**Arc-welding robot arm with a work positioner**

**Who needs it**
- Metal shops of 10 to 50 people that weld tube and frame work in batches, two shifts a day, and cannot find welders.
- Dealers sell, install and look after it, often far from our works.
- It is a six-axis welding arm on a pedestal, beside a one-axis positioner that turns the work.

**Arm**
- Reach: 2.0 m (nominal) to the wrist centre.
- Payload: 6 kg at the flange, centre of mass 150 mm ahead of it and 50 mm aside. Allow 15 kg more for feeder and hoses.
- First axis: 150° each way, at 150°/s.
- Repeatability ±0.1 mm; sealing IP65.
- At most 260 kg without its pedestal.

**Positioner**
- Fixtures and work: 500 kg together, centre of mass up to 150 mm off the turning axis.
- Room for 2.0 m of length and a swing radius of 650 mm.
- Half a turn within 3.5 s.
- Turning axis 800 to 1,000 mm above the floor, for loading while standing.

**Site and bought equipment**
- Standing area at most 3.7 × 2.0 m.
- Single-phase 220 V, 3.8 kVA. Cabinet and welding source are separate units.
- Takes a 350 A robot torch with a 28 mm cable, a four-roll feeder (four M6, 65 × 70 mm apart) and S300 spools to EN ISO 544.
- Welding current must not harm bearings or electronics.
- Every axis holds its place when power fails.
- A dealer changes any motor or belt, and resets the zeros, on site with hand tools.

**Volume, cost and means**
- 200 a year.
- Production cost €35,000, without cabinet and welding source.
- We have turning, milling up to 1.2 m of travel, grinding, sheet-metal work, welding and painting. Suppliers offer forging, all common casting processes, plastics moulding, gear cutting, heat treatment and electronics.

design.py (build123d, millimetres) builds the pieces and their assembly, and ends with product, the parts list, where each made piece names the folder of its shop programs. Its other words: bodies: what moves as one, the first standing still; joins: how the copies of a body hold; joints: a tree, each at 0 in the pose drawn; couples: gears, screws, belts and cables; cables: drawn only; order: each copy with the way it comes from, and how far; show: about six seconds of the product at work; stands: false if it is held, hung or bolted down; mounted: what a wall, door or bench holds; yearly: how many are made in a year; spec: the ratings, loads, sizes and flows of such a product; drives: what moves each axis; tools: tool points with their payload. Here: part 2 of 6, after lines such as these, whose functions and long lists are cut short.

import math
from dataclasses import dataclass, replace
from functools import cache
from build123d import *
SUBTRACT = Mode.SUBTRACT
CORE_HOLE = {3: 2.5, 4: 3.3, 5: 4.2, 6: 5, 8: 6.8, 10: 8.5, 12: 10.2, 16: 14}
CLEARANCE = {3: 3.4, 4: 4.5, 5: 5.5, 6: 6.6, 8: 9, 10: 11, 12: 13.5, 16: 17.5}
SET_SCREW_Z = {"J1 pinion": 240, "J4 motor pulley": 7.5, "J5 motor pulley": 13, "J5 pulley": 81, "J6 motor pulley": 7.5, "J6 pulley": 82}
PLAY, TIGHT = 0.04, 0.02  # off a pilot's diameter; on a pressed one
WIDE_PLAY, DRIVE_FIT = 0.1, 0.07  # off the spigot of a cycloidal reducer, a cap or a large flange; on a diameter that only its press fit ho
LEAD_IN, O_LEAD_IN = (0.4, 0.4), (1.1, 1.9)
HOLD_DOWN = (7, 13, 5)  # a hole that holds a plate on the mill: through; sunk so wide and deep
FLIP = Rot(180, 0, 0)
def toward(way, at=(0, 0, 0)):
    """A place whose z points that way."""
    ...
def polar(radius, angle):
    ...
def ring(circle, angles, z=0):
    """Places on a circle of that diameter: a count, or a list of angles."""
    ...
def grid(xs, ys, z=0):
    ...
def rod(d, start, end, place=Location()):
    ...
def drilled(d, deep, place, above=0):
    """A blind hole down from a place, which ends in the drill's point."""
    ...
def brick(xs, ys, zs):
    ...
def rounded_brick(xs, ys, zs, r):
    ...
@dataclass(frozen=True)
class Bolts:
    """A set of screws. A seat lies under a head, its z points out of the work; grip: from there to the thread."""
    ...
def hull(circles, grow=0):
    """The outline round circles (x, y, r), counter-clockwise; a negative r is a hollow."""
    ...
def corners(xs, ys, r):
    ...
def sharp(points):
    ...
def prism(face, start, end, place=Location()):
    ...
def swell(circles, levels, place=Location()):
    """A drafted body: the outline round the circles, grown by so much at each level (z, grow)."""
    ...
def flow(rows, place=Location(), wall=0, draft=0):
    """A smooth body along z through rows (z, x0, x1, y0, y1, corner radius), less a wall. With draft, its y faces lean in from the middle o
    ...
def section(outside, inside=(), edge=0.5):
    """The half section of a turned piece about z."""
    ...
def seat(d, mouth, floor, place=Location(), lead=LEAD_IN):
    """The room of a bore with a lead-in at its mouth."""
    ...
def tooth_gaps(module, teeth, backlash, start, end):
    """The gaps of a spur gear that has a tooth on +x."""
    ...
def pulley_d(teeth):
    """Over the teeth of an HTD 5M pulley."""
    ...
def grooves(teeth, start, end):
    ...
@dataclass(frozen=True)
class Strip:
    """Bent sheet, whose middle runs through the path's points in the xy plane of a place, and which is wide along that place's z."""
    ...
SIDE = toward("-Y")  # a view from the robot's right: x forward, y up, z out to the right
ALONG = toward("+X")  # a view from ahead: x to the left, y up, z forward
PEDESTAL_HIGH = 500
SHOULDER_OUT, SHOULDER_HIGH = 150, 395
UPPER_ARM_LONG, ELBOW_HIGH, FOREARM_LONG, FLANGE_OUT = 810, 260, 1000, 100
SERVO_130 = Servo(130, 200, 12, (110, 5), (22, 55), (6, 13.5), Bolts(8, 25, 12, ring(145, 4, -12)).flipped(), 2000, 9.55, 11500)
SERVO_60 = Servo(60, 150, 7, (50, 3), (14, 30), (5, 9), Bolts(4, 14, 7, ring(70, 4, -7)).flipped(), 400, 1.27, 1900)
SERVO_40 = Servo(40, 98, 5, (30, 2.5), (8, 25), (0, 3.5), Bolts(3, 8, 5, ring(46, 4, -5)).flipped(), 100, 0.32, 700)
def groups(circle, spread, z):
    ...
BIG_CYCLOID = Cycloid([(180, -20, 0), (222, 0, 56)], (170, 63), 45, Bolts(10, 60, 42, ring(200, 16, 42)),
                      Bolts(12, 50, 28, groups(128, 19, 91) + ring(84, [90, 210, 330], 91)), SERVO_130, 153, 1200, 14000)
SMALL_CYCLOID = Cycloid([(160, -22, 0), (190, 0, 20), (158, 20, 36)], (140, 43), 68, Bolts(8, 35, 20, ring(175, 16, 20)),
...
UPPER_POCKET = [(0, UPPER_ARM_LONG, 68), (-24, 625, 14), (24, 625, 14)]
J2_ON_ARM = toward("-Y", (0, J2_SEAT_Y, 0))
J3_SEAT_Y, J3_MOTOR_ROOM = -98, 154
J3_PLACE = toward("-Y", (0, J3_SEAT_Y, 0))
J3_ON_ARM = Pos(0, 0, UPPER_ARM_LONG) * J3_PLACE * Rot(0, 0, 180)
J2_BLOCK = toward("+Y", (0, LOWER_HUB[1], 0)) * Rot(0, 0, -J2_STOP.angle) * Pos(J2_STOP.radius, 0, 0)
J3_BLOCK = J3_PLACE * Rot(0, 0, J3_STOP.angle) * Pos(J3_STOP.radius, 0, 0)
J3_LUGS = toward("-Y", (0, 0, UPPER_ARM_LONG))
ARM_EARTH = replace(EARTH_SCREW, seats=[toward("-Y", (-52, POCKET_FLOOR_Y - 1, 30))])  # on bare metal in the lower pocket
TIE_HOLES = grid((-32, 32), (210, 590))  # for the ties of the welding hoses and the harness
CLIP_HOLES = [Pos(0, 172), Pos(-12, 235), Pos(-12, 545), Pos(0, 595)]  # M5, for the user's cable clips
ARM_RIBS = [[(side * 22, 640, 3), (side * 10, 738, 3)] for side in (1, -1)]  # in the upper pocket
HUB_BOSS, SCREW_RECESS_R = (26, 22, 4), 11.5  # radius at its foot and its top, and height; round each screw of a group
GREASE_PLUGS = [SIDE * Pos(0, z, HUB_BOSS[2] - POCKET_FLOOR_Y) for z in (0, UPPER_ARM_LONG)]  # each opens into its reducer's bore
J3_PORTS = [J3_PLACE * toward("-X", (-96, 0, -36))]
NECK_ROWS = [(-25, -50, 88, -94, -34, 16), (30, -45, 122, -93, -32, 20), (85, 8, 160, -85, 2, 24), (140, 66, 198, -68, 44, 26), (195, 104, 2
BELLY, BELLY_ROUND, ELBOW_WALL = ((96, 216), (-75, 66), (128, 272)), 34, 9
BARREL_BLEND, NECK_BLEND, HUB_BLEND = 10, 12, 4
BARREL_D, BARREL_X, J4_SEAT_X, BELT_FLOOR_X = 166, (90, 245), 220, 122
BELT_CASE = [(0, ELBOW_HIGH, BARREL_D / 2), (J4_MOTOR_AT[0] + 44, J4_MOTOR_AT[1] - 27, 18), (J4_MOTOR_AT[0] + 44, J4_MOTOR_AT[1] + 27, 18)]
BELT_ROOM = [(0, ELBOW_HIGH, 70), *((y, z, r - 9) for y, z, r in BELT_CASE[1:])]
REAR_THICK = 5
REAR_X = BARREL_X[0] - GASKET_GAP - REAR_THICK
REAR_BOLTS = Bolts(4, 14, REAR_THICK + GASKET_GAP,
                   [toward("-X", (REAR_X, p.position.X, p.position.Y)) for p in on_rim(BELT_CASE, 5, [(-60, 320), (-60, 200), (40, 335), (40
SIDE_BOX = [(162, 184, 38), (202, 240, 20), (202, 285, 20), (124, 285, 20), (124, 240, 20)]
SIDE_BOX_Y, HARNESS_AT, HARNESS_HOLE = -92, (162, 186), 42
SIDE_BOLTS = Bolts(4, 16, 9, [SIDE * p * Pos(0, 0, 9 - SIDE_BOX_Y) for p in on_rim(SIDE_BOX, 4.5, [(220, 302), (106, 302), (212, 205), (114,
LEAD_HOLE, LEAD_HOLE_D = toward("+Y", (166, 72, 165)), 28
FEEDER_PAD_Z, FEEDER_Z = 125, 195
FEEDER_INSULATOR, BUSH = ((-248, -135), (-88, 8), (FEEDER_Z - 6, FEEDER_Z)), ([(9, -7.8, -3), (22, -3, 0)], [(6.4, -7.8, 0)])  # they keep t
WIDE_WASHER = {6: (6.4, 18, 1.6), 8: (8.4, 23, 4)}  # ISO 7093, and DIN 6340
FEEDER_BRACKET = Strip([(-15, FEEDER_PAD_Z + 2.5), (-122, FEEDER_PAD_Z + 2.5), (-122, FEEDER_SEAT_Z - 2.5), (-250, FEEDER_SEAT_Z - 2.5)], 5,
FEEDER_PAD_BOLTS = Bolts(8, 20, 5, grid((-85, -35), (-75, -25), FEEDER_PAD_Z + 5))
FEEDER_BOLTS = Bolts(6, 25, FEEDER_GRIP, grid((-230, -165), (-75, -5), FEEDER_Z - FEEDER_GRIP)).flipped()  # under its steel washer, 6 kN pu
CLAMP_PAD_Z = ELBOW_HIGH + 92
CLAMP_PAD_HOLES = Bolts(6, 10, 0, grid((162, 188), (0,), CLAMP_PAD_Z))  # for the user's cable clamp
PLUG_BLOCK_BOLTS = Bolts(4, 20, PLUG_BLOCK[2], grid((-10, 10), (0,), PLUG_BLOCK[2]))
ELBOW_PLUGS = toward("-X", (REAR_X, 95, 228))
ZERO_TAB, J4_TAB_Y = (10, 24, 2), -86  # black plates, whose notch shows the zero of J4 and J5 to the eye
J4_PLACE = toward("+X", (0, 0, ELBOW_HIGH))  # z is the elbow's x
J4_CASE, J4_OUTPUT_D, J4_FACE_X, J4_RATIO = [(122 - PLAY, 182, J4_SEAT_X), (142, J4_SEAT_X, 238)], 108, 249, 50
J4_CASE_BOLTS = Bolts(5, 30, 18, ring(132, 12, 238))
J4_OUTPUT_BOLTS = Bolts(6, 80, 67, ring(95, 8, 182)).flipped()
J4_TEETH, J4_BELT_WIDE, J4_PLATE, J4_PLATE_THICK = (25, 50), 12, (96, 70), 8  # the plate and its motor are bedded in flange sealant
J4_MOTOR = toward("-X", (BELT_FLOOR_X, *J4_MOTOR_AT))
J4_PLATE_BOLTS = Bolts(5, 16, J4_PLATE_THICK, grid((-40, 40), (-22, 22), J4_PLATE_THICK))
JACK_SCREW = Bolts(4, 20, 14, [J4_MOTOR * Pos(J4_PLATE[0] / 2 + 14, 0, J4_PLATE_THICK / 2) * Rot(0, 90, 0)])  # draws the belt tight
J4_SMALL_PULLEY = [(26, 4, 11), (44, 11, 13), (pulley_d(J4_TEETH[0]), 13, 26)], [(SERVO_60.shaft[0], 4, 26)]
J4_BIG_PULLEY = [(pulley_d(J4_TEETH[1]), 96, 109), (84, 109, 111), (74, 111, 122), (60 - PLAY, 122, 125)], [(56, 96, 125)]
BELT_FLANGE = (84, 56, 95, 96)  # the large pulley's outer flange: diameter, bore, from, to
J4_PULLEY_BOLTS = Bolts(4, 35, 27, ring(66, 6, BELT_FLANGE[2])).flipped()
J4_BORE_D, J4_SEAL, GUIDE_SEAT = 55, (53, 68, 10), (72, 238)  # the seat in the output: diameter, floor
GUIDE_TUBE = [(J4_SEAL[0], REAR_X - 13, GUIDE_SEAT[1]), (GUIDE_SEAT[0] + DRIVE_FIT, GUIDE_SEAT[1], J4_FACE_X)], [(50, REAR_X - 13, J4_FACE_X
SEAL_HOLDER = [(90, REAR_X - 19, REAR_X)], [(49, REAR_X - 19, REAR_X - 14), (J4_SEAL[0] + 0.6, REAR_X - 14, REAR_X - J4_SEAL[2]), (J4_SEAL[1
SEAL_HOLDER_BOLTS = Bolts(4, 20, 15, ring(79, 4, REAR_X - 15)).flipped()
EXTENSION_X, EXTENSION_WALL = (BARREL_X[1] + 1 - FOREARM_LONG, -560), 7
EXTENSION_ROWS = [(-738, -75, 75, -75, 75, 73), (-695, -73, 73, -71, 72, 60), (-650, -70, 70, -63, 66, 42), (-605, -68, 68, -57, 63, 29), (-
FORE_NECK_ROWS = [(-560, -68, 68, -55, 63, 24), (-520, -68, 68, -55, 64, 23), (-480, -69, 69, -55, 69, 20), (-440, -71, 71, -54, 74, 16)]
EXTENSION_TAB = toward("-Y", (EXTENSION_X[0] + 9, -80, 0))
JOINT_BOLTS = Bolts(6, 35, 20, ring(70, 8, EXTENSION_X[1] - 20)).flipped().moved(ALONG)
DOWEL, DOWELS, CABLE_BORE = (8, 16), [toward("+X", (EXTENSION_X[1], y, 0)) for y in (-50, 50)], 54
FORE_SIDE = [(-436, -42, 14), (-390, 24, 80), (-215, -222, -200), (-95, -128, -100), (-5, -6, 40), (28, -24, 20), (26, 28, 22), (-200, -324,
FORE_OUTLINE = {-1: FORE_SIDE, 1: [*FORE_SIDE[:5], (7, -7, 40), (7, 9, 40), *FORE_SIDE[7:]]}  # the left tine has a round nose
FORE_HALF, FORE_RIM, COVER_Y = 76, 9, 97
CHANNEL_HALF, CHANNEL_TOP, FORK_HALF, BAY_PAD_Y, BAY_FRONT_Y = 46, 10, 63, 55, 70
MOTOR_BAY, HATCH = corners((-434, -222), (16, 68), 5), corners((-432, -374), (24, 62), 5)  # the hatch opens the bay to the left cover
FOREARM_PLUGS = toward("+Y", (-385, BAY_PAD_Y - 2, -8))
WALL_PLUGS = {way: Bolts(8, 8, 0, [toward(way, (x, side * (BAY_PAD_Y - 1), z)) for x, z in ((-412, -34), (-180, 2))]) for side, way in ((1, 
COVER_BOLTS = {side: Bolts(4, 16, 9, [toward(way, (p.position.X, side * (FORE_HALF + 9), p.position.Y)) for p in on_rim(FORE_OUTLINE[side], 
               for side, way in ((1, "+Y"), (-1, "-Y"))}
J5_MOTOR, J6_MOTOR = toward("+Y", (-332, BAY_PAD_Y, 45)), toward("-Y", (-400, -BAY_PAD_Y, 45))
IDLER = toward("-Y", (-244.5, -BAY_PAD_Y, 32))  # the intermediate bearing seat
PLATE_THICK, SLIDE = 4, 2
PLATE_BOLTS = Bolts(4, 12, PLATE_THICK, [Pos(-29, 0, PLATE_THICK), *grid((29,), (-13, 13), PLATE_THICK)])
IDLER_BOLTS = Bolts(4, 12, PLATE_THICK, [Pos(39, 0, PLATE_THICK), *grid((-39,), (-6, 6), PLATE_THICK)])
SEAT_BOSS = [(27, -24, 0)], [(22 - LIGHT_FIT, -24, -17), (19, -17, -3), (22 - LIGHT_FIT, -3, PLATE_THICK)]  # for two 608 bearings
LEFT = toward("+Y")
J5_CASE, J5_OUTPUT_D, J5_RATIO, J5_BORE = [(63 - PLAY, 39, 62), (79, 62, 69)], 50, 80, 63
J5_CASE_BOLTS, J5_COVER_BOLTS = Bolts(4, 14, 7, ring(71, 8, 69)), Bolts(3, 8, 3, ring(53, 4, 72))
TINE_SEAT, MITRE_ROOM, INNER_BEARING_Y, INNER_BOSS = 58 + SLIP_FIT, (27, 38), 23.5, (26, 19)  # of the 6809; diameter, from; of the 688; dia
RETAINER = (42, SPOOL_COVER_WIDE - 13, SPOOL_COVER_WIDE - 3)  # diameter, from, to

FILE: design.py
SPINDLE = [(40, 0, 3), (60, 3, 9), (25, 9, RETAINER[1] - 0.5)], []  # it passes through the cover and stands on the bracket
SPINDLE_BOLT, SPOOL_STUD = Bolts(12, 30, BRACKET_THICK, [Pos(0, 0, -BRACKET_THICK) * FLIP]), Bolts(8, 50, 30, [Pos(0, 0, SPINDLE[0][-1][2] + 30)])

# ---- The plugs toward the welding source and the cabinet lie on the floor: diameter, length; x, y
PLUGS = {"Welding plug": (32, 100), "Control plug": (24, 70), "Sensor plug": (15, 50), "Motor plug": (28, 80), "Encoder plug": (20, 60), "Gas coupling": (18, 50)}
PLUGS_AT = {"Welding plug": [(-150, 1080), (700, -1800)], "Control plug": [(-320, 510)], "Sensor plug": [(-200, 1060)], "Motor plug": [(1130, 1900)], "Encoder plug": [(1180, 1900)],
            "Gas coupling": [(-100, 1060)]}

# ---- Positioner, from the middle of its beam; the headstock stands at +y
FRAME_WIDE, FRAME_LONG, RAIL, RAIL_WALL = 590, 3300, (60, 120), 6
CROSS_MEMBERS = (-1320, 0, 1320)
# Brackets on the frame's ends take anchor studs, as the pedestal's floor plate does
ANCHOR_BRACKET = Strip([(FRAME_LONG / 2 + 4, 80), (FRAME_LONG / 2 + 4, 4), (FRAME_LONG / 2 + 80, 4)], 8, 10, (-50, 50), ALONG)
ANCHOR_BRACKET_X, ANCHOR_BRACKET_HOLE = (-200, 200), (14, FRAME_LONG / 2 + 45)  # the hole: diameter, y
FOOT_PLATE, DECK_THICK = (FRAME_WIDE, 310, 20), 3
COLUMN_WIDE, COLUMN_Y, COLUMN_TOP, COLUMN_WALL, COLUMN_FACE = 430, (1355, 1625), 1025, 8, 12
COLUMN_Z = (RAIL[1] + FOOT_PLATE[2], COLUMN_TOP - COLUMN_WALL)
COLUMN = Strip([(side * (COLUMN_WIDE - COLUMN_WALL) / 2, COLUMN_Y[back] - back * COLUMN_WALL / 2) for side, back in ((-1, 0), (-1, 1), (1, 1), (1, 0))], COLUMN_WALL, 10, COLUMN_Z, Location())
WINDOW, WINDOW_Z, CABLE_HOLE = (250, 260), 843, (55, 195)
BEAM_SIDE, BEAM_WALL, BEAM_HALF = 150, 6, 1205
LUG, LUG_Y = (130, 200, 15), (-700, -290, 290, 700)
LUG_BOLTS = Bolts(10, 30, 15, grid((-45, 45), (-87, 87), 30))
# Pads, lugs and the reducer's seat are milled before they are welded on, the small cradles after; all stay free of paint, for the weld current.
# What welding leaves is measured on the frame and the beam, and ground as a wedge into three fitting pieces: a ring under the reducer's mount,
# which aims the reducer at the tail bearing, and a plate on each pad, which brings the two cradles into line
FITTING_THICK, MOTOR_WAY_D = 3, 196
PAD, PAD_Y, SHELF_FACED, HEAD_FACED = (300, 110, 22), 1155, 2, 1
CRADLE_Y, CRADLE_THICK, CRADLE_WIDE, CRADLE_LOW, SHELF_Y = 1227, 25, 300, -100, 1128
SHELF_Z, SHELF_STEP_Y = BEAM_SIDE / 2 + PAD[2] + FITTING_THICK - SHELF_FACED, PAD_Y + PAD[1] / 2 + 3
SHELF_BOLTS = Bolts(16, 45, CRADLE_THICK - SHELF_FACED + FITTING_THICK, grid((-118, 118), (1148, 1190), SHELF_Z + CRADLE_THICK))
HEAD = toward("-Y", (0, COLUMN_Y[0] + HEAD_FACED - BIG_CYCLOID.motor_back, 0))  # the reducer's shoulder
CRADLE_BOLTS = Bolts(12, 40, CRADLE_THICK - PILOT_DEEP, groups(128, 19, HEAD.position.Y - CRADLE_Y))
MOUNT_D = 262
MOUNT_RING = ([(MOTOR_WAY_D - 1, -45, FITTING_THICK - 45), (MOUNT_D, FITTING_THICK - 45, 0)],
              [(110 + MOTOR_SEAL[0], -45, MOTOR_SEAL[1] - 45), (110, MOTOR_SEAL[1] - 45, -28), (130, -28, -20), (180, -20, 0, O_LEAD_IN)])
MOUNT_PORTS = [Rot(0, 0, a) * toward("+X", (130, 0, -27)) for a in (90, 270)]
MOUNT_BOLTS = Bolts(10, 55, 45, ring(240, 8))  # they straddle the top, clear of the head plate's welded edge
HEAD_HOLD_DOWNS = ring(228, 4, -BIG_CYCLOID.motor_back)
TAIL = toward("+Y", (0, -COLUMN_Y[0], 0))  # z from the tail column's face toward the beam
TAIL_BOLTS = Bolts(12, 30, 18.5, grid((-55.5, 55.5), (-55.5, 55.5), 18.5))  # on washers: in its holes of 16, the UCF210 bearing is set in line with the reducer
TAIL_FLANGE = [(BIG_CYCLOID.output[0] - WIDE_PLAY, 82, 107)], [(50, 82, 107)]
TAIL_SPINDLE = [(50 - 0.02, -50, 59), (58, 59, 82), (50 - PLAY, 82, 99)], []  # it can slide 4 each way in its bearing, for what welding leaves
# The weld current's return. Holder and plate are of laminate: the frame is no part of the circuit, so no current crosses the bearings
BRUSH, HOLDER, BRUSH_PLATE = ((-20, 20), (18, 80), (-46, -16.1)), ((-48, 48), (50, 116), (-58, -16)), ((-48, 48), (30, 116), (-16, -COLUMN_FACE))
GREASE_WELL, GREASE_WELLS = (7, 0, 10), [toward("-Y", (x, 31, sum(BRUSH[2]) / 2)) for x in (-8, 8)]  # in the saddle: they feed copper contact grease to the track, against galling and rust
SPRING = (2.5, 22, 26, 40)  # 150 N: wire, outside, fitted, free
BRUSH_WAY = corners((BRUSH[0][0] - 0.1, BRUSH[0][1] + 0.1), (30, BRUSH[1][1] + SPRING[2]), 5.5)
HOLDER_WASHER, HOLDER_HOLE = WIDE_WASHER[8], 13.5  # the holder shifts 2.7 each way, more than the bearing: the saddle sets it on the spindle, and then it is screwed tight
HOLDER_BOLTS = Bolts(8, 60, 46 + HOLDER_WASHER[2], grid((-34, 34), (83,), HOLDER[2][0] - HOLDER_WASHER[2])).flipped()
LUG_SCREW = Bolts(8, 16, 3, [Pos(0, 39, BRUSH[2][0] - 3) * FLIP])
FIXTURES = (LUG_Y[0], LUG_Y[2])
RAIL_X, FIXTURE_Y, FIXTURE_THICK = BEAM_SIDE / 2 + LUG[2], 605, 10  # the fixture's plate stands so far from its first lug
FIXTURE_SLOPE, FIXTURE_TIP = 40, (58, -305)
FIXTURE_PLATE = [(*FIXTURE_TIP, 0), (FIXTURE_TIP[0] + polar(590, FIXTURE_SLOPE)[0], FIXTURE_TIP[1] + polar(590, FIXTURE_SLOPE)[1], 0), (440, 115, 70), (85, 185, 0), (45, 97, 0), (45, 79, 0),
                 (79, 79, 0), (79, -79, 0), (15, -79, 0), (15, -128, 0)]
FIXTURE_NOTCH = corners((414, 436), (167, 200), 2)
WORK_AT, WORK_TUBE = (232, 75), (159, 4.5, 265)
# The locator enters the narrowest stock tube (EN 10216-1: 147.3). The tube is clamped on the two edges of its flat, which centre any bore as a V does
LOCATOR, LOCATOR_VEE = ([(146.8, 0, 60)], []), 35
LOCATOR_FLAT = math.sqrt((LOCATOR[0][0][0] / 2) ** 2 - LOCATOR_VEE ** 2)
WORK_DROP = math.sqrt((WORK_TUBE[0] / 2 - WORK_TUBE[1]) ** 2 - LOCATOR_VEE ** 2) - LOCATOR_FLAT
LOCATOR_BOLTS = Bolts(10, 25, FIXTURE_THICK, grid((-40, 40), (0,), -FIXTURE_THICK)).flipped()
TOGGLE_BOLTS = Bolts(6, 12, 3, grid((-14, 14), (-18, 18), 3))
TOGGLE_PIVOT, HANDLE_PIVOT, TOGGLE_REACH, INNER_REACH = (12, 36), (-12, 38), 100, 60
SPINDLE_HOLES = Bolts(8, 14, 0, grid((TOGGLE_REACH, INNER_REACH), (0,), 7))
TOGGLE_PAD, RIB_LONG = (80, 70, 10), 380
TOP_PAD = Pos(120, FIXTURE_Y + FIXTURE_THICK - TOGGLE_PAD[1] / 2, 185)
RIB = Pos(FIXTURE_TIP[0], TOP_PAD.position.Y, FIXTURE_TIP[1]) * Rot(0, -FIXTURE_SLOPE, 0) * FLIP
TOGGLES = (TOP_PAD * Pos(0, -6, TOGGLE_PAD[2]), RIB * Pos(35, 6, TOGGLE_PAD[2]))
TOGGLE_OPEN, BAR, BAR_LONG = ((60, 58), (68, 40)), (20, 8), (170, 350)  # the far fixture's clamps: arm and handle

# ---- Mastering: across each joint two holes line up at its zero, and take a gauge with two pins
ZERO_HOLE = (3, 3)
ZERO_HOLES = {
    "Base": [toward("-Y", (0, -131.5, 108))],
    "Turret": [toward("-Y", (0, -TURRET_DISC[1][0], 203)), toward("+X", (SHOULDER_OUT + HOOD_R - 1, -52, SHOULDER_HIGH))],
    "Upper arm": [toward("+X", (LOWER_HUB[0] / 2, -138, 0)), toward("-X", (-UPPER_HUB[0] / 2, -142, UPPER_ARM_LONG))],
    "Elbow": [toward("-X", (-97, -90, 0)), Pos(175, 0, CLAMP_PAD_Z)],
    "Extension": [Pos(EXTENSION_X[0] + 9, 0, 77)],
    "Forearm": [Pos(0, -67, 53.5)],
    "Wrist housing": [Pos(0, -46, 27), Pos(76, 0, 52.5)],
    "Tool flange": [toward("+Y", (0, 35, 97))],
    "Reducer mount": [toward("+X", (MOUNT_D / 2, 0, -10))],
    "Cradle plate": [toward("+X", (CRADLE_WIDE / 2, CRADLE_Y + 12, 0))],
}


def zero_holes(piece):
    return [drilled(*ZERO_HOLE, p, 2) for p in ZERO_HOLES[piece]]


def hold_down_holes(places):
    """Sunk holes for the screws that hold a plate while it is faced."""
    return [hole for p in places for hole in (rod(HOLD_DOWN[0], -30, 0, p), drilled(*HOLD_DOWN[1:], p, 2))]


# ================================================================ Pedestal
def make_floor_plate():
    with BuildPart() as plate:
        with BuildSketch():
            chamfer(Rectangle(FLOOR_PLATE, FLOOR_PLATE).vertices(), PLATE_CORNER)
        extrude(amount=FLOOR_THICK)
        with Locations(ANCHORS):
            Hole(7)
    return plate.part


def make_post():
    with BuildPart() as post:
        with BuildSketch():
            RectangleRounded(POST, POST, 2 * POST_WALL)
            RectangleRounded(POST - 2 * POST_WALL, POST - 2 * POST_WALL, POST_WALL, mode=SUBTRACT)
        extrude(amount=PEDESTAL_HIGH - FLOOR_THICK - TOP_THICK)
    return post.part


def make_gusset():
    with BuildPart() as gusset:
        extrude(sharp(GUSSET), GUSSET_THICK)
    return gusset.part


def make_top_plate():
    with BuildPart() as plate:
        with BuildSketch():
            chamfer(Rectangle(TOP_PLATE, TOP_PLATE).vertices(), PLATE_CORNER)
            Circle(50, mode=SUBTRACT)  # vents the post
        extrude(amount=-TOP_THICK)
        add([*FOOT_BOLTS.tapped(TOP_THICK), *(rod(BASE_DOWEL[0], -TOP_THICK, 0, p) for p in BASE_DOWELS), *hold_down_holes(TOP_HOLD_DOWNS)], mode=SUBTRACT)
    return plate.part


# ================================================================ Base
@cache
def base_body(stock=0):
    half = FOOT / 2
    with BuildPart() as body:
        foot = [Vector(half - 6, b * (half - FOOT_CORNER - 3)).rotate(Axis.Z, a) for a in range(0, 360, 90) for b in (-1, 1)]
        add(swell([(x, y, 6) for x, y, _ in foot], [(-stock, 0.03 * stock), (FOOT_THICK, -0.03 * FOOT_THICK)]))
        Cone(BASE_CONE[0] / 2, BASE_CONE[1] / 2, BASE_HIGH, align=(Align.CENTER, Align.CENTER, Align.MIN))
        for turn in (0, 90):  # four flat buttresses
            add(Solid.make_loft([hull(corners((-x, x), (-y, y), 5)).outer_wire().moved(Rot(0, 0, turn) * Pos(0, 0, z)) for x, y, z in BUTTRESS], ruled=True))
        thick, wide, high = DUCT_FLANGE
        add(swell(corners((DUCT_X - 12, DUCT_X + thick), (-wide, wide), 4), [(-stock, 2.2 + 0.02 * stock), (high, 0)]))
        add(swell(DUCT, [(-stock, 2), (DUCT_HIGH - 4, 0), (DUCT_HIGH, -3)]))
        split(bisect_by=Plane.YZ.offset(DUCT_X - stock))
        add(Solid.make_cone(J1_CARRIER_D / 2 + 1, J1_CARRIER_D / 2, J1_CARRIER_Z + stock - 110, Plane.XY.offset(110)))
    return body.part


@cache
def base_room(stock=0):
    """The core: the room under the reducer, the cable's bore, and the duct, which forks round the stop pin's seat."""
    with BuildPart() as room:
        add(Solid.make_cone(BASE_ROOM[0] / 2, BASE_ROOM[1] / 2, BASE_ROOM[2]))
        fillet(room.edges().sort_by(Axis.Z)[-1], 10)
        add([rod(BASE_ROOM[0], -40, 0), rod(78, 0, J1_CARRIER_Z + 30)])
        back, pin = DUCT_X + DUCT_FLANGE[0], STOP_PIN_AT.position.X
        duct = prism(hull(DUCT, -DUCT_WALL), 12, DUCT_HIGH - DUCT_WALL) & brick((back, 0), (-100, 100), (0, DUCT_HIGH))
        add(duct - prism(hull([(DUCT_X, 0, 23), (pin, 0, 23)]), 0, DUCT_HIGH))
        add([prism(hull(corners((-125, -80), (-49, 49), 2)), 12, DUCT_HIGH - DUCT_WALL), rod(GLAND_SPIGOT[0] - 6, -20, 5, BASE_GLAND)])
        add(brick((DUCT_X - 40, DUCT_X - stock), (-115, 115), (-stock, DUCT_FLANGE[2] + 10)))
    return room.part


def make_base():
    with BuildPart() as base:
        add(base_body())
        add(base_room(), mode=SUBTRACT)
        add(seat(J1_PILOT[0], J1_CARRIER_Z, J1_CARRIER_Z - J1_PILOT[1] - 0.5), mode=SUBTRACT)
        add(J1_CARRIER_BOLTS.clearance(4), mode=SUBTRACT)
        add([*FOOT_BOLTS.clearance(), *(rod(26, -2.5, 3, s) for s in FOOT_BOLTS.seats)], mode=SUBTRACT)
        add([*LIFTING_HOLES.tapped(FOOT_THICK), *(rod(26, 0, 5, s) for s in LIFTING_HOLES.seats)], mode=SUBTRACT)
        add([*BOX_BOLTS.tapped(), *EARTH_SCREW.tapped(), seat(GLAND_SPIGOT[0], 0, -DUCT_FLANGE[0] - 1, BASE_GLAND, O_LEAD_IN)], mode=SUBTRACT)
        add([rod(STOP_PIN[0], -1, DUCT_HIGH, STOP_PIN_AT), rod(STOP_SCREW.m, -STOP_SCREW.length, 10, STOP_SCREW.seats[0])], mode=SUBTRACT)
        add([*GLAND_BOLTS.moved(BASE_GLAND).tapped(), *ZERO_PLATE_BOLTS.moved(ZERO_PLATE_AT).tapped(), *(rod(BASE_DOWEL[0], 0, 13, p) for p in BASE_DOWELS), *zero_holes("Base")], mode=SUBTRACT)
    return base.part


def notched(long, wide, thick):
    """A small plate with a notch in its -x edge."""
    with BuildPart() as mark:
        add(plate(long, wide, thick, 2))
        extrude(sharp([(-long / 2, -2), (3 - long / 2, 0), (-long / 2, 2)]), thick, mode=SUBTRACT)
    return mark.part


def make_zero_plate():
    with BuildPart() as mark:
        add(notched(*ZERO_PLATE))
        add(ZERO_PLATE_BOLTS.clearance(), mode=SUBTRACT)
    return mark.part


def make_zero_tab():
    return notched(*ZERO_TAB)


def rim_gasket(outside, inside, start, way, place, bolts):
    """Rubber sheet between two outlines, from that level of a place, upward (1) or downward (-1)."""
    with BuildPart() as gasket:
        add(prism(outside, start, start + way * GASKET_THICK, place))
        add([prism(inside, start - 5, start + 5, place), *bolts.clearance()], mode=SUBTRACT)
    return gasket.part


def make_box_gasket():
    _, wide, high = DUCT_FLANGE
    return rim_gasket(hull(corners((-wide, wide), (0, high), 4)), hull(DUCT_OPENING), DUCT_X, -1, ALONG, BOX_BOLTS)


def make_box_front():
    with BuildPart() as front:
        add(prism(hull(BOX_OUTLINE), 0, BOX_FRONT, BOX))
        add([prism(hull(DUCT_OPENING), DUCT_X - 10, DUCT_X, ALONG), *BOX_BOLTS.clearance()], mode=SUBTRACT)
    return front.part


def make_box_shell():
    with BuildPart() as shell:
        add(BOX_SHELL.solid())
    return shell.part


def make_box_frame():
    with BuildPart() as frame:
        add(prism(hull(BOX_OUTLINE), -GASKET_GAP - BOX_FRAME, -GASKET_GAP))
        add([prism(hull(BOX_OPENING), -10, 0), *PANEL_BOLTS.tapped(BOX_FRAME)], mode=SUBTRACT)
    return frame.part


def make_gasket():
    return rim_gasket(hull(BOX_OUTLINE), hull(BOX_OPENING), -GASKET_GAP, 1, Location(), PANEL_BOLTS)


def make_connector_plate():
    with BuildPart() as plate:
        with BuildSketch():
            add(hull(BOX_OUTLINE))
            for s, (long, _) in zip(SOCKETS, SOCKET_SIZES):
                with Locations((s.position.X, 0)):
                    RectangleRounded(SOCKET_WIDE, long, 3, mode=SUBTRACT)
        extrude(amount=PANEL_THICK)
        add(PANEL_BOLTS.clearance(), mode=SUBTRACT)
        add([hole for s, bolts in zip(SOCKETS, SOCKET_BOLTS) for hole in bolts.moved(s).tapped(PANEL_THICK)], mode=SUBTRACT)
        add([prism(hull(CELL_WINDOW), -10, 0, CELL_LID_AT), *CELL_LID_BOLTS.moved(CELL_LID_AT).tapped(PANEL_THICK)], mode=SUBTRACT)
    return plate.part


def make_cell_gasket():
    return rim_gasket(hull(CELL_LID), hull(CELL_WINDOW), -GASKET_GAP, 1, Location(), CELL_LID_BOLTS)


def make_cell_lid():
    with BuildPart() as lid:
        extrude(hull(CELL_LID), PANEL_THICK)
        add([*CELL_LID_BOLTS.clearance(), *CLIP_BOLTS.moved(CELLS_AT).tapped(PANEL_THICK)], mode=SUBTRACT)
        add([rod(4.2, -5, 5, BOARD_AT * s) for s in BOARD_BOLTS.seats], mode=SUBTRACT)
    return lid.part


def make_stop_pin():
    (d, long), (thick, high), (flat_at, *span) = STOP_PIN, STOP_BLADE, STOP_FLAT
    with BuildPart() as pin:
        revolve(section(*STOP_PIN_BLANK, 1), Axis.Z)
        add([brick((-d, d), (side * thick / 2, side * d), (long - high, long)) for side in (1, -1)], mode=SUBTRACT)
        add(brick((-d, -flat_at), (-d, d), span), mode=SUBTRACT)
    return pin.part


def make_cell_pad():
    with BuildPart() as pad:
        with BuildSketch():
            RectangleRounded(28, CELL[1] + 2, 2)
        extrude(amount=GASKET_THICK)
    return pad.part


def make_cell_clip():
    with BuildPart() as clip:
        add(CLIP.solid())
        add(CLIP_BOLTS.clearance(), mode=SUBTRACT)
    return clip.part


def make_battery_board():
    with BuildPart() as board:
        with BuildSketch():
            Rectangle(*BOARD_SIZE)
        extrude(amount=BOARD_THICK)
        with Locations(BOARD_BOLTS.seats):
            Hole(1.6)
    return board.part


# ================================================================ J1 and turret
def keyway(key, start, end):
    return brick((0, key[1] + 0.3), (-key[0] / 2, key[0] / 2), (start, end))


def set_screw_hole(m, z, reach):
    return rod(m, 0, reach, toward("+X", (0, 0, z)))


def make_centre_gear():
    with BuildPart() as gear:
        revolve(section(*CENTRE_GEAR), Axis.Z)
        add(tooth_gaps(J1_MODULE, CENTRE_TEETH, J1_BACKLASH, *J1_GEAR_Z), mode=SUBTRACT)
        add(CENTRE_BOLTS.clearance(6), mode=SUBTRACT)
    return gear.part


def make_j1_pinion():
    with BuildPart() as pinion:
        revolve(section(*J1_PINION), Axis.Z)
        add(tooth_gaps(J1_MODULE, PINION_TEETH, J1_BACKLASH, *J1_PINION[0][0][1:]), mode=SUBTRACT)
        add([keyway(SERVO_130.key, 200, 260), set_screw_hole(6, SET_SCREW_Z["J1 pinion"], 21)], mode=SUBTRACT)
    return pinion.part

def make_j1_cable_tube():
    with BuildPart() as tube:
        revolve(section(*J1_TUBE, 0.3), Axis.Z)
    return tube.part


def make_j1_liner():
    return plain(J1_LINER, LINER_EDGE)


def lugs(stop, place, span=None, inward=0):
    """The two cast lugs of a stop."""
    (start, end), (radial, across, inside) = span or stop.lug, STOP_LUG
    x, near = stop.radius - inside - inward, stop.across / 2 + BUFFER[2]
    return [swell(corners((x - radial / 2, x + radial / 2), (way * near, way * (near + across)), 2), [(start, (end - start) * LUG_DRAFT), (end, 0)], place * Rot(0, 0, angle)) for angle, way in stop.ends()]


def buffer_seats(stop, place):
    near = stop.across / 2 + BUFFER[2] - (stop.lug[1] - stop.buffer) * LUG_DRAFT
    return [place * Rot(0, 0, angle) * Location(Plane((stop.radius - STOP_LUG[2], way * near, stop.buffer), x_dir=(1, 0, 0), z_dir=(0, -way, LUG_DRAFT))) for angle, way in stop.ends()]


def stop_pocket(stop, place):
    return [prism(stop.outline(STOP_PLAY), -STOP_SUNK, 1, place), *stop.bolts.moved(place).tapped()]


def motor_recess():
    return swell(HOOD, [(-J2_SEAT_Y - BIG_CYCLOID.motor_back, -HOOD_WALL - 2.5), (-90, -HOOD_WALL + 0.5)], SIDE)


@cache
def turret_body(stock=0):
    with BuildPart() as body:
        add(swell(HOOD, [(-HOOD_Y[1], -0.9), (0, 0), (-HOOD_Y[0], -1.7)], SIDE))
        add(prism(hull([(-60, 600, 0), (-60, 440, 0), (-HOOD_Y[1], 426, 0), (-HOOD_RING_Y - 24, 476, 24), (-HOOD_RING_Y, 600, 0)]), -20, 320, ALONG).mirror(Plane.XZ), mode=SUBTRACT)
        fillet([edge for edge in body.edges() if all(abs(v.Y) > 1 for v in edge.vertices())], HOOD_ROUND)  # both rims
        add(swell(HOOD, [(-J2_SEAT_Y, -HOOD_WALL - 2), (100, -HOOD_WALL - 1)], SIDE), mode=SUBTRACT)
        add([*lugs(J2_STOP, J2_PLACE), rounded_brick(*HOOD_LUG, 2)])
        add(motor_recess(), mode=SUBTRACT)
        if stock:
            add([rod(BIG_CYCLOID.case[1][0], -1, stock, J2_PLACE), rod(MOTOR_SEAT_D, -BIG_CYCLOID.motor_back - stock, -30, J2_PLACE)])
        revolve(sharp([(r, 0, z - stock * (z == TURRET_Z)) for r, z in TURRET_DISC]), Axis.Z)
        add(prism(hull(corners((J1_MOTOR_X - 67, J1_MOTOR_X + 62), (-67, 67), 14)), 210, J1_PAD_Z + stock))
        add([prism(hull(corners((100, DOG_X), (-44, 44), 4)), 208, 243), rod(GLAND_BOSS_D, -10, 0, TURRET_GLAND)])
        add([rod(26, -30, 0, EYE_AT), prism(hull(corners((SPOOL_X - 33, SPOOL_X + 33), (198, 230), 6)), -SPOOL_PAD_Y, -100, SIDE)])
    return body.part


@cache
def turret_room():
    """Two cores: the room of the J1 gears, and the grease room behind the J2 reducer."""
    with BuildPart() as gears:
        add([rod(166, 150, 228), rod(76, -50, -GLAND_SPIGOT[1], TURRET_GLAND), rod(GLAND_SPIGOT[0] - 6, 150, 290), rod(66, 202.5, 290, Pos(J1_MOTOR_X, 0, 0))])
    with BuildPart() as grease:
        add([rod(130, -28, 40, J2_PLACE), rod(172, -17, 40, J2_PLACE), rod(102, -80, 0, J2_PLACE)])
    return gears.part, grease.part


def motor_seat(servo, place, deep=6):
    """The bore of a motor's spigot, the step of its O-ring, and its screws' holes."""
    d = servo.spigot[0]
    return [rod(d, 0, deep, place), seat(d + MOTOR_SEAL[0], 0, MOTOR_SEAL[1], place), *servo.bolts.moved(place).tapped()]


def ports(seats, deep):
    """Grease ports, M10 at their mouths."""
    return [hole for s in seats for hole in (rod(10, -14, 4, s), rod(CORE_HOLE[10], -deep, -14, s))]


def cycloid_seat(unit, place):
    """What a housing has cut for a cycloidal reducer and its motor. The motor's spigot is bored through from the reducer's side, in line with it."""
    d, floor, _ = unit.case[0]
    motor = place * Pos(0, 0, -unit.motor_back)
    return [seat(d, 0, floor - 0.5, place, O_LEAD_IN), *motor_seat(unit.servo, motor, unit.motor_back), *unit.case_bolts.moved(place).tapped()]


def make_turret():
    with BuildPart() as turret:
        add(turret_body())
        add(list(turret_room()), mode=SUBTRACT)
        add([seat(J1_SPIGOT[0], TURRET_Z, TURRET_Z + J1_SPIGOT[1] + 0.5, lead=O_LEAD_IN), seat(CENTRE_SEAT, 228, 240), rod(80, 240, 249)], mode=SUBTRACT)  # reducer, 6816 bearing, lip seal
        add([*motor_seat(SERVO_130, J1_MOTOR), *J1_CASE_BOLTS.tapped(), *ports(J1_PORTS, 27), *ports(J2_PORTS, 66)], mode=SUBTRACT)
        add(cycloid_seat(BIG_CYCLOID, J2_PLACE), mode=SUBTRACT)
        add([*DOG_BOLTS.tapped(), *(drilled(DOG_SHOULDER[0], DOG_BOLTS.grip, s) for s in DOG_BOLTS.seats)], mode=SUBTRACT)
        add([*EYE_BOLT.tapped(), *HOOD_SCREW.tapped(), *SPOOL_BOLTS.tapped(), *(rod(7, TURRET_Z, 240, p) for p in TOOLING_HOLES)], mode=SUBTRACT)
        add([seat(GLAND_SPIGOT[0], 0, -GLAND_SPIGOT[1], TURRET_GLAND, O_LEAD_IN), *GLAND_BOLTS.moved(TURRET_GLAND).tapped(GLAND_SPIGOT[1]), *zero_holes("Turret")], mode=SUBTRACT)
    return turret.part


def make_stop_dog():
    with BuildPart() as dog:
        add(prism(sharp(DOG), DOG_X, DOG_X + DOG_THICK, ALONG))
        fillet(dog.edges().filter_by(Axis.X), 2.5)
        add([rod(DOG_SHOULDER[0], -DOG_THICK, 0, s) for s in DOG_BOLTS.seats], mode=SUBTRACT)
    return dog.part


def stop_block(stop):
    with BuildPart() as block:
        add(prism(stop.outline(), -STOP_SUNK, STOP_HIGH))
        add(stop.bolts.clearance(STOP_HIGH + STOP_SUNK - stop.bolts.grip), mode=SUBTRACT)
    return block.part


def make_stop_block():
    return stop_block(J2_STOP)


def make_elbow_stop_block():
    return stop_block(J3_STOP)


# ================================================================ Upper arm
@cache
def arm_body(stock=0):
    with BuildPart() as body:
        add(flow(ARM_ROWS, draft=1.2))
        split(bisect_by=Plane((0, ARM_FLAT_Y, 0), z_dir=(0, 1, 0)))
        for (d, inner, outer), z in ((LOWER_HUB, 0), (UPPER_HUB, UPPER_ARM_LONG)):
            profile = hull([(0, -inner - stock, 0), (d / 2, -inner - stock, 0), (d / 2 - 12, -outer - 12, 12), (0, -outer + 2, 0)])
            add(Solid.revolve(profile, 360, Axis.Y).moved(Pos(0, 0, z) * FLIP))
        add(prism(hull(corners((-45, 17), (-33, 33), 8)), -34, stock, J2_BLOCK))
        add(lugs(J3_STOP, J3_LUGS))
        for inward in (15, 30):  # their roots
            add(lugs(J3_STOP, J3_LUGS, (141, 155 - inward / 30), inward))
    return body.part


@cache
def arm_room():
    """The core: the tunnel for the harness, and the two pockets that it opens into."""
    with BuildPart() as room:
        rows = [(z, x0, x1, y0, min(y1, POCKET_FLOOR_Y + 5), r) for z, x0, x1, y0, y1, r in ARM_ROWS]
        add(flow(rows, wall=ARM_WALL) & brick((-120, 120), (-300, -100), (45, 775)))
        for pocket, floor in ((LOWER_POCKET, 195), (UPPER_POCKET, 185)):
            x, z, r = pocket[0]
            add([prism(hull(pocket), floor, 290, SIDE), rod(2 * r - 1, -POCKET_FLOOR_Y, 280, SIDE * Pos(x, z, 0))])
            add(Solid.make_cone(*HUB_BOSS, Plane(SIDE * Pos(x, z, -POCKET_FLOOR_Y))), mode=SUBTRACT)
        add([prism(hull(rib), 160, 180, SIDE) for rib in ARM_RIBS], mode=SUBTRACT)
    return room.part


def screw_recesses(unit, place):
    """The outlines that are milled round the three groups of screws in a hub, at the level of their seats."""
    seats = [s.position for s in unit.output_bolts.seats]
    return [hull([(x, y, SCREW_RECESS_R) for x, y, _ in seats[3 * k:3 * k + 3] + seats[9 + k:10 + k]]).moved(place * Pos(0, 0, seats[0].Z)) for k in range(3)]


def make_upper_arm():
    with BuildPart() as arm:
        add(arm_body())
        add(arm_room(), mode=SUBTRACT)
        for unit, place in ((BIG_CYCLOID, J2_ON_ARM), (SMALL_CYCLOID, J3_ON_ARM)):
            add([seat(unit.output[0], unit.output[1] - PILOT_DEEP, unit.output[1], place), *unit.output_bolts.moved(place).clearance()], mode=SUBTRACT)
            add([Solid.extrude(outline, (0, -4, 0)) for outline in screw_recesses(unit, place)], mode=SUBTRACT)
        add([*stop_pocket(J2_STOP, J2_BLOCK), *ARM_EARTH.tapped(), *zero_holes("Upper arm")], mode=SUBTRACT)
        add([*(rod(10, -40, 1, p) for p in GREASE_PLUGS), *(rod(7, 120, 280, SIDE * p) for p in TIE_HOLES), *(rod(5, 215, 280, SIDE * p) for p in CLIP_HOLES)], mode=SUBTRACT)
    return arm.part


# ================================================================ Elbow
@cache
def elbow_body(stock=0):
    rear, front = BARREL_X[0] - stock, BARREL_X[1] + stock
    with BuildPart() as body:
        add(rounded_brick(*BELLY, BELLY_ROUND))
        add(Solid.revolve(hull([(110, 0, 0), (front, 0, 0), (front, 78, 0), (222, BARREL_D / 2 - 40.5, 40), (110, BARREL_D / 2 - 0.5, 0)]), 360, Axis.X).moved(Pos(0, 0, ELBOW_HIGH)))
        fillet(body.edges(Select.NEW), BARREL_BLEND)
        add(flow(NECK_ROWS))
        fillet(body.edges(Select.NEW), NECK_BLEND)
        add(rod(SMALL_CYCLOID.case[1][0] + 4, -SMALL_CYCLOID.motor_back, stock, J3_PLACE))
        fillet(body.edges(Select.NEW), HUB_BLEND)
        add(rod(J3_MOTOR_ROOM - 2, -SMALL_CYCLOID.motor_back - stock, -30, J3_PLACE))
        add(prism(hull(BELT_CASE), rear, BELT_FLOOR_X + 16, ALONG))
        add(swell(SIDE_BOX, [(30, 1.6), (stock - SIDE_BOX_Y, -0.025 * stock)], SIDE))
        add(Solid.make_cone(21, 20, 22, Plane(LEAD_HOLE * Pos(0, 0, -22))))
        add(swell(corners((150, 200), (-22, 22), 6), [(ELBOW_HIGH + 70, 2), (CLAMP_PAD_Z, 0)]))  # pad for a cable clamp
        add(prism(hull(corners((224, BARREL_X[1] - 3), (ELBOW_HIGH - 14, ELBOW_HIGH + 14), 3)), 74, -J4_TAB_Y, SIDE))
        add(prism(hull(corners((-135, 80), (-92, -8), 10)), FEEDER_PAD_Z - 16, FEEDER_PAD_Z))
        add(prism(sharp([(-125, 112), (-60, 40), (60, 40), (60, 112)]), 44, 58, SIDE))
        add(prism(hull(corners((-30, 16), (-26, 26), 8)), -32, stock, J3_BLOCK))
    return body.part


@cache
def elbow_room(stock=0):
    """Two cores: belt room, barrel, belly, neck and side box in one; and the grease room behind the J3 reducer."""
    wall = ELBOW_WALL
    with BuildPart() as room:
        add(prism(hull(BELT_ROOM), 50, BELT_FLOOR_X - stock, ALONG))
        add([rod(136, 100, 176, J4_PLACE), rod(114, 100, 280, J4_PLACE)])
        add(prism(hull(corners((-34, 34), (-31, 31), 4)), -40, 10, J4_MOTOR))
        add(rounded_brick((BELT_FLOOR_X + 10, 200), (BELLY[1][0] + wall, BELLY[1][1] - wall), (BELLY[2][0] + wall, 222), BELLY_ROUND - wall))
        add(flow(NECK_ROWS, wall=wall) & brick((0, 220), (-100, 100), (104, 150)))
        add(prism(hull(SIDE_BOX, -wall), 77, 130, SIDE))
        add([rod(54, 40, 90, SIDE * Pos(*HARNESS_AT, 0)), rod(LEAD_HOLE_D, -30, 30, LEAD_HOLE)])
    with BuildPart() as grease:
        add([rod(152, -19, 60, J3_PLACE), rod(112, -48, 0, J3_PLACE), rod(87, -100, 0, J3_PLACE)])
    return room.part, grease.part


def make_elbow():
    with BuildPart() as elbow:
        add(elbow_body())
        add(list(elbow_room()), mode=SUBTRACT)
        add([*cycloid_seat(SMALL_CYCLOID, J3_PLACE), rod(J3_MOTOR_ROOM, -SMALL_CYCLOID.motor_back - 40, -SMALL_CYCLOID.motor_back, J3_PLACE), *stop_pocket(J3_STOP, J3_BLOCK)], mode=SUBTRACT)
        add([*CLAMP_PAD_HOLES.tapped(), *zero_holes("Elbow")], mode=SUBTRACT)
        add([rod(146, J4_SEAT_X, 260, J4_PLACE), seat(J4_CASE[0][0] + PLAY, J4_SEAT_X, 176, J4_PLACE), *J4_CASE_BOLTS.moved(J4_PLACE).tapped()], mode=SUBTRACT)
        add([*REAR_BOLTS.tapped(), *J4_PLATE_BOLTS.moved(J4_MOTOR).tapped(), *JACK_SCREW.clearance(), *SIDE_BOLTS.tapped(), *FEEDER_PAD_BOLTS.tapped(16), *ports(J3_PORTS, 44)], mode=SUBTRACT)
    return elbow.part


@cache
def side_cover_body(stock=0):
    y = -SIDE_BOX_Y
    with BuildPart() as body:
        add(swell(SIDE_BOX, [(y + GASKET_GAP - stock, 0.05 * stock), (y + 10, -0.5), (y + 24, -9)], SIDE))
        top = hull(SIDE_BOX, -9).outer_wire().moved(SIDE * Pos(0, 0, y + 24))
        add(Solid.make_loft([top, Vertex(HARNESS_AT[0], SIDE_BOX_Y - 31, 240)], ruled=True))  # faceted crown
        add(Solid.make_cone(31, 28, 24, Plane(SIDE * Pos(*HARNESS_AT, y + 10))))
    return body.part


def cover_bosses(bolts):
    """They keep a wall between a cover's counterbores and the sealed room under it."""
    (small, start), (large, end) = COVER_BOSS
    return [Solid.make_cone(small, large, end - start, Plane(s * Pos(0, 0, start))) for s in bolts.seats]


def side_cover_room():
    y = -SIDE_BOX_Y
    with BuildPart() as room:
        add([swell(SIDE_BOX, [(y - 25, -8), (y + 9, -9.5), (y + 19, -15)], SIDE), rod(HARNESS_HOLE - 6, y, y + 50, SIDE * Pos(*HARNESS_AT, 0))])
        add(cover_bosses(SIDE_BOLTS), mode=SUBTRACT)
    return room.part


def make_side_cover():
    with BuildPart() as cover:
        add(side_cover_body())
        add([side_cover_room(), rod(HARNESS_HOLE, 100, 140, SIDE * Pos(*HARNESS_AT, 0)), *SIDE_BOLTS.clearance(25)], mode=SUBTRACT)
    return cover.part


def make_side_gasket():
    return rim_gasket(hull(SIDE_BOX), hull(SIDE_BOX, -ELBOW_WALL), -SIDE_BOX_Y, 1, SIDE, SIDE_BOLTS)


def make_rear_gasket():
    return rim_gasket(hull(BELT_CASE), hull(BELT_ROOM), BARREL_X[0], -1, ALONG, REAR_BOLTS)


def make_rear_plate():
    with BuildPart() as plate:
        add(prism(hull(BELT_CASE), REAR_X, REAR_X + REAR_THICK, ALONG))
        add([rod(J4_SEAL[0] + 3, 80, 95, J4_PLACE), *REAR_BOLTS.clearance(), *SEAL_HOLDER_BOLTS.moved(J4_PLACE).tapped(REAR_THICK), *PLUG_BLOCK_BOLTS.moved(ELBOW_PLUGS).tapped(REAR_THICK)], mode=SUBTRACT)
    return plate.part


def make_guide_tube():
    return plain(GUIDE_TUBE)


def make_seal_holder():
    with BuildPart() as holder:
        revolve(section(*SEAL_HOLDER, 1), Axis.Z)
        add(SEAL_HOLDER_BOLTS.clearance(5), mode=SUBTRACT)
    return holder.part


def slots(bolts):
    return [prism(hull([(-SLIDE, 0, CLEARANCE[bolts.m] / 2), (SLIDE, 0, CLEARANCE[bolts.m] / 2)]), -bolts.grip, 0, s) for s in bolts.seats]


def make_j4_motor_plate():
    with BuildPart() as plate:
        with BuildSketch():
            RectangleRounded(*J4_PLATE, 7)
            Circle(SERVO_60.spigot[0] / 2 + 0.15, mode=SUBTRACT)
        extrude(amount=J4_PLATE_THICK)
        add([*slots(J4_PLATE_BOLTS), *SERVO_60.bolts.tapped(J4_PLATE_THICK), *JACK_SCREW.moved(J4_MOTOR.inverse()).tapped()], mode=SUBTRACT)
    return plate.part


def pulley(profile, *toothed):
    """A turned blank with grooves in the steps whose diameter is that of so many teeth."""
    with BuildPart() as wheel:
        revolve(section(*profile, 0.3), Axis.Z)
        for teeth in toothed:
            add(grooves(teeth, *next(s[1:] for s in profile[0] if s[0] == pulley_d(teeth))), mode=SUBTRACT)
    return wheel.part


def make_j4_motor_pulley():
    with BuildPart() as wheel:
        add(pulley(J4_SMALL_PULLEY, J4_TEETH[0]))
        add([keyway(SERVO_60.key, 0, 30), set_screw_hole(4, SET_SCREW_Z["J4 motor pulley"], 14)], mode=SUBTRACT)
    return wheel.part


def make_j4_pulley():
    with BuildPart() as wheel:
        add(pulley(J4_BIG_PULLEY, J4_TEETH[1]))
        add(J4_PULLEY_BOLTS.clearance(), mode=SUBTRACT)
    return wheel.part


def make_belt_flange():
    d, bore, start, end = BELT_FLANGE
    with BuildPart() as flange:
        add(rod(d, start, end))
        add([rod(bore, start, end), *J4_PULLEY_BOLTS.clearance()], mode=SUBTRACT)
    return flange.part


def make_feeder_bracket():
    with BuildPart() as bracket:
        add(FEEDER_BRACKET.solid())
        add([*FEEDER_PAD_BOLTS.clearance(), *(rod(BUSH[0][0][0] + 0.5, -10, 0, s) for s in FEEDER_BOLTS.seats)], mode=SUBTRACT)
    return bracket.part


def insulating_plate(size, holes):
    with BuildPart() as sheet:
        add(prism(hull(corners(*size[:2], 4)), *size[2]))
        add(holes, mode=SUBTRACT)
    return sheet.part


def make_feeder_insulator():
    return insulating_plate(FEEDER_INSULATOR, FEEDER_BOLTS.clearance())


# ================================================================ Extension and forearm
J4_ON_EXTENSION = Pos(-FOREARM_LONG, 0, 0) * ALONG


@cache
def extension_body(stock=0):
    rear, front = EXTENSION_X
    with BuildPart() as body:
        add(flow(EXTENSION_ROWS, ALONG, draft=1.2))
        add([rod(154, rear - stock, rear + 22, ALONG), swell(corners((-6, 6), (-14, 14), 3), [(-8, 0.4), (0, 0)], EXTENSION_TAB)])
        if stock:
            add(prism(hull(corners(EXTENSION_ROWS[-1][1:3], EXTENSION_ROWS[-1][3:5], 24), -2), front - 1, front + stock, ALONG))
    return body.part


@cache
def extension_room():
    rear, front = EXTENSION_X
    with BuildPart() as room:
        add(flow(EXTENSION_ROWS, ALONG, EXTENSION_WALL) & brick((rear + 26, front - 20), (-90, 90), (-90, 90)))
        add([rod(84, rear - 40, rear + 40, ALONG), rod(CABLE_BORE, front - 40, front + 40, ALONG)])
    return room.part


def make_extension():
    with BuildPart() as extension:
        add(extension_body())
        add(extension_room(), mode=SUBTRACT)
        add([seat(J4_OUTPUT_D, BARREL_X[1] + 1, J4_FACE_X, J4_ON_EXTENSION), *J4_OUTPUT_BOLTS.moved(J4_ON_EXTENSION).tapped()], mode=SUBTRACT)
        add([*(rod(DOWEL[0], -11, 0, p) for p in DOWELS), *JOINT_BOLTS.clearance(), *zero_holes("Extension")], mode=SUBTRACT)
    return extension.part


BAY_PADS = {1: corners((-372, -292), (24, 66), 6), -1: corners((-438, -196), (15, 66), 8)}  # machined seats of the motor plates


@cache
def forearm_body(stock=0):
    with BuildPart() as body:
        levels = [(FORE_OUTLINE[1], -FORE_HALF - stock, -0.018 * stock), (FORE_OUTLINE[1], 2 - FORK_HALF, 0.3), (FORE_SIDE, 0, 1.4), (FORE_SIDE, FORE_HALF + stock, -0.018 * stock)]
        add(Solid.make_loft([hull(outline, grow).outer_wire().moved(SIDE * Pos(0, 0, z)) for outline, z, grow in levels], ruled=True))
        add(flow(FORE_NECK_ROWS, ALONG, draft=1.2))
        if stock:
            add(prism(hull(corners(FORE_NECK_ROWS[0][1:3], FORE_NECK_ROWS[0][3:5], 24), -1), EXTENSION_X[1] - stock, EXTENSION_X[1] + 1, ALONG))
    return body.part


@cache
def forearm_room(stock=0):
    """The core: the cable's channel with the fork's gap, the neck's inside, the motor bay and the two belt bays."""
    c, f = CHANNEL_HALF, FORK_HALF
    with BuildPart() as room:
        add(prism(hull([(-165, 0, c - 0.5), (-150, -c - 20, -20), (-112, 20 - f, 20), (90, -f, 0), (90, f, 0), (-112, f - 20, 20), (-150, c + 20, -20)]), -100, 110))
        add(rod(88, 54, 70, LEFT) - rod(54, 54, 70, LEFT), mode=SUBTRACT)
        add(rod(54, 40, 80, LEFT))
        add(prism(hull(corners((-440, -160), (-c, c), 22)), -100, CHANNEL_TOP))
        add(flow(FORE_NECK_ROWS, ALONG, 8) & brick((-540, -450), (-90, 90), (-90, 90)))
        add([rod(CABLE_BORE, -600, -530, ALONG), rod(44, -460, -425, ALONG * Pos(0, -9, 0)), prism(hull(corners((6, 44), (21, 56), 10)), -460, -420, ALONG)])
        add([prism(hull(MOTOR_BAY), -c, c, SIDE), prism(hull(HATCH), -60, -40, SIDE)])
        for side in (1, -1):
            floor = sharp([(-165, side * (BAY_PAD_Y - 3)), (60, side * (BAY_PAD_Y - 3)), (60, side * BAY_FRONT_Y), (-118, side * BAY_FRONT_Y)][::side])  # it rises with the fork
            bay = prism(hull(FORE_OUTLINE[side], -FORE_RIM), -side * (BAY_PAD_Y - 2), -side * 110, SIDE) - prism(floor, -90, 90)
            add(bay - prism(hull(BAY_PADS[side]), -side * 50, -side * (BAY_PAD_Y + stock), SIDE))
        add([prism(hull(corners((-23, 23), (-21.5, 21.5), 2)), -12, 8, motor) for motor in (J5_MOTOR, J6_MOTOR)])
        add(prism(hull([(x, 0, SEAT_BOSS[0][0][0] / 2 + 1) for x in (-SLIDE, SLIDE)]), -12, 8, IDLER))
    return room.part

def make_forearm():
    with BuildPart() as forearm:
        add(forearm_body())
        add(forearm_room(), mode=SUBTRACT)
        add([rod(J5_CASE[1][0] + 1, J5_CASE[1][1], 80, LEFT), seat(J5_BORE, J5_CASE[1][1], 50, LEFT), *J5_CASE_BOLTS.moved(LEFT).tapped(8)], mode=SUBTRACT)
        add([seat(TINE_SEAT, BAY_FRONT_Y, 60, SIDE), *zero_holes("Forearm")], mode=SUBTRACT)
        wall = BAY_PAD_Y - CHANNEL_HALF
        add([*PLATE_BOLTS.moved(J5_MOTOR).tapped(wall), *PLATE_BOLTS.moved(J6_MOTOR).tapped(wall), *IDLER_BOLTS.moved(IDLER).tapped(), *PLUG_BLOCK_BOLTS.moved(FOREARM_PLUGS).tapped(wall - 2)], mode=SUBTRACT)
        add([hole for bolts in WALL_PLUGS.values() for hole in bolts.tapped(12)], mode=SUBTRACT)
        add([*COVER_BOLTS[1].tapped(), *COVER_BOLTS[-1].tapped(), *JOINT_BOLTS.tapped(), *(rod(DOWEL[0], 0, 21, p) for p in DOWELS)], mode=SUBTRACT)
    return forearm.part


@cache
def cover_body(side, stock=0):
    outside = [(FORE_HALF + GASKET_GAP - stock, 0.08 * stock), (FORE_HALF + 11, -0.9), (COVER_Y - 3, -3.5), (COVER_Y, -8.5)]
    with BuildPart() as body:
        add(swell(FORE_OUTLINE[side], [(-side * y, grow) for y, grow in outside], SIDE))
    return body.part


def cover_room(side):
    inside = [(FORE_HALF - 25, -8), (COVER_Y - 7, -10), (COVER_Y - 5, -12)]
    with BuildPart() as room:
        add(swell(FORE_OUTLINE[side], [(-side * y, grow) for y, grow in inside], SIDE))
        add(cover_bosses(COVER_BOLTS[side]), mode=SUBTRACT)
    return room.part


def forearm_cover(side):
    with BuildPart() as cover:
        add(cover_body(side))
        add(cover_room(side), mode=SUBTRACT)
        add(COVER_BOLTS[side].clearance(15), mode=SUBTRACT)
    return cover.part


def forearm_gasket(side):
    return rim_gasket(hull(FORE_OUTLINE[side]), hull(FORE_OUTLINE[side], -FORE_RIM), -side * FORE_HALF, -side, SIDE, COVER_BOLTS[side])


def make_right_gasket():
    return forearm_gasket(-1)


def make_left_gasket():
    return forearm_gasket(1)


def make_right_cover():
    return forearm_cover(-1)


def make_left_cover():
    return forearm_cover(1)


def make_wrist_motor_plate():
    with BuildPart() as plate:
        with BuildSketch():
            RectangleRounded(74, 40, 7)
            Circle(SERVO_40.spigot[0] / 2 + 0.15, mode=SUBTRACT)
        extrude(amount=PLATE_THICK)
        add([*slots(PLATE_BOLTS), *SERVO_40.bolts.tapped(PLATE_THICK)], mode=SUBTRACT)
    return plate.part


def make_bearing_seat():
    with BuildPart() as block:
        with BuildSketch():
            RectangleRounded(94, 30, 6)
        extrude(amount=PLATE_THICK)
        add(rod(*SEAT_BOSS[0][0]))
        add([*(rod(*step) for step in SEAT_BOSS[1]), *slots(IDLER_BOLTS)], mode=SUBTRACT)
    return block.part


def plain(profile, edge=0.5):
    with BuildPart() as piece:
        revolve(section(*profile, edge), Axis.Z)
    return piece.part
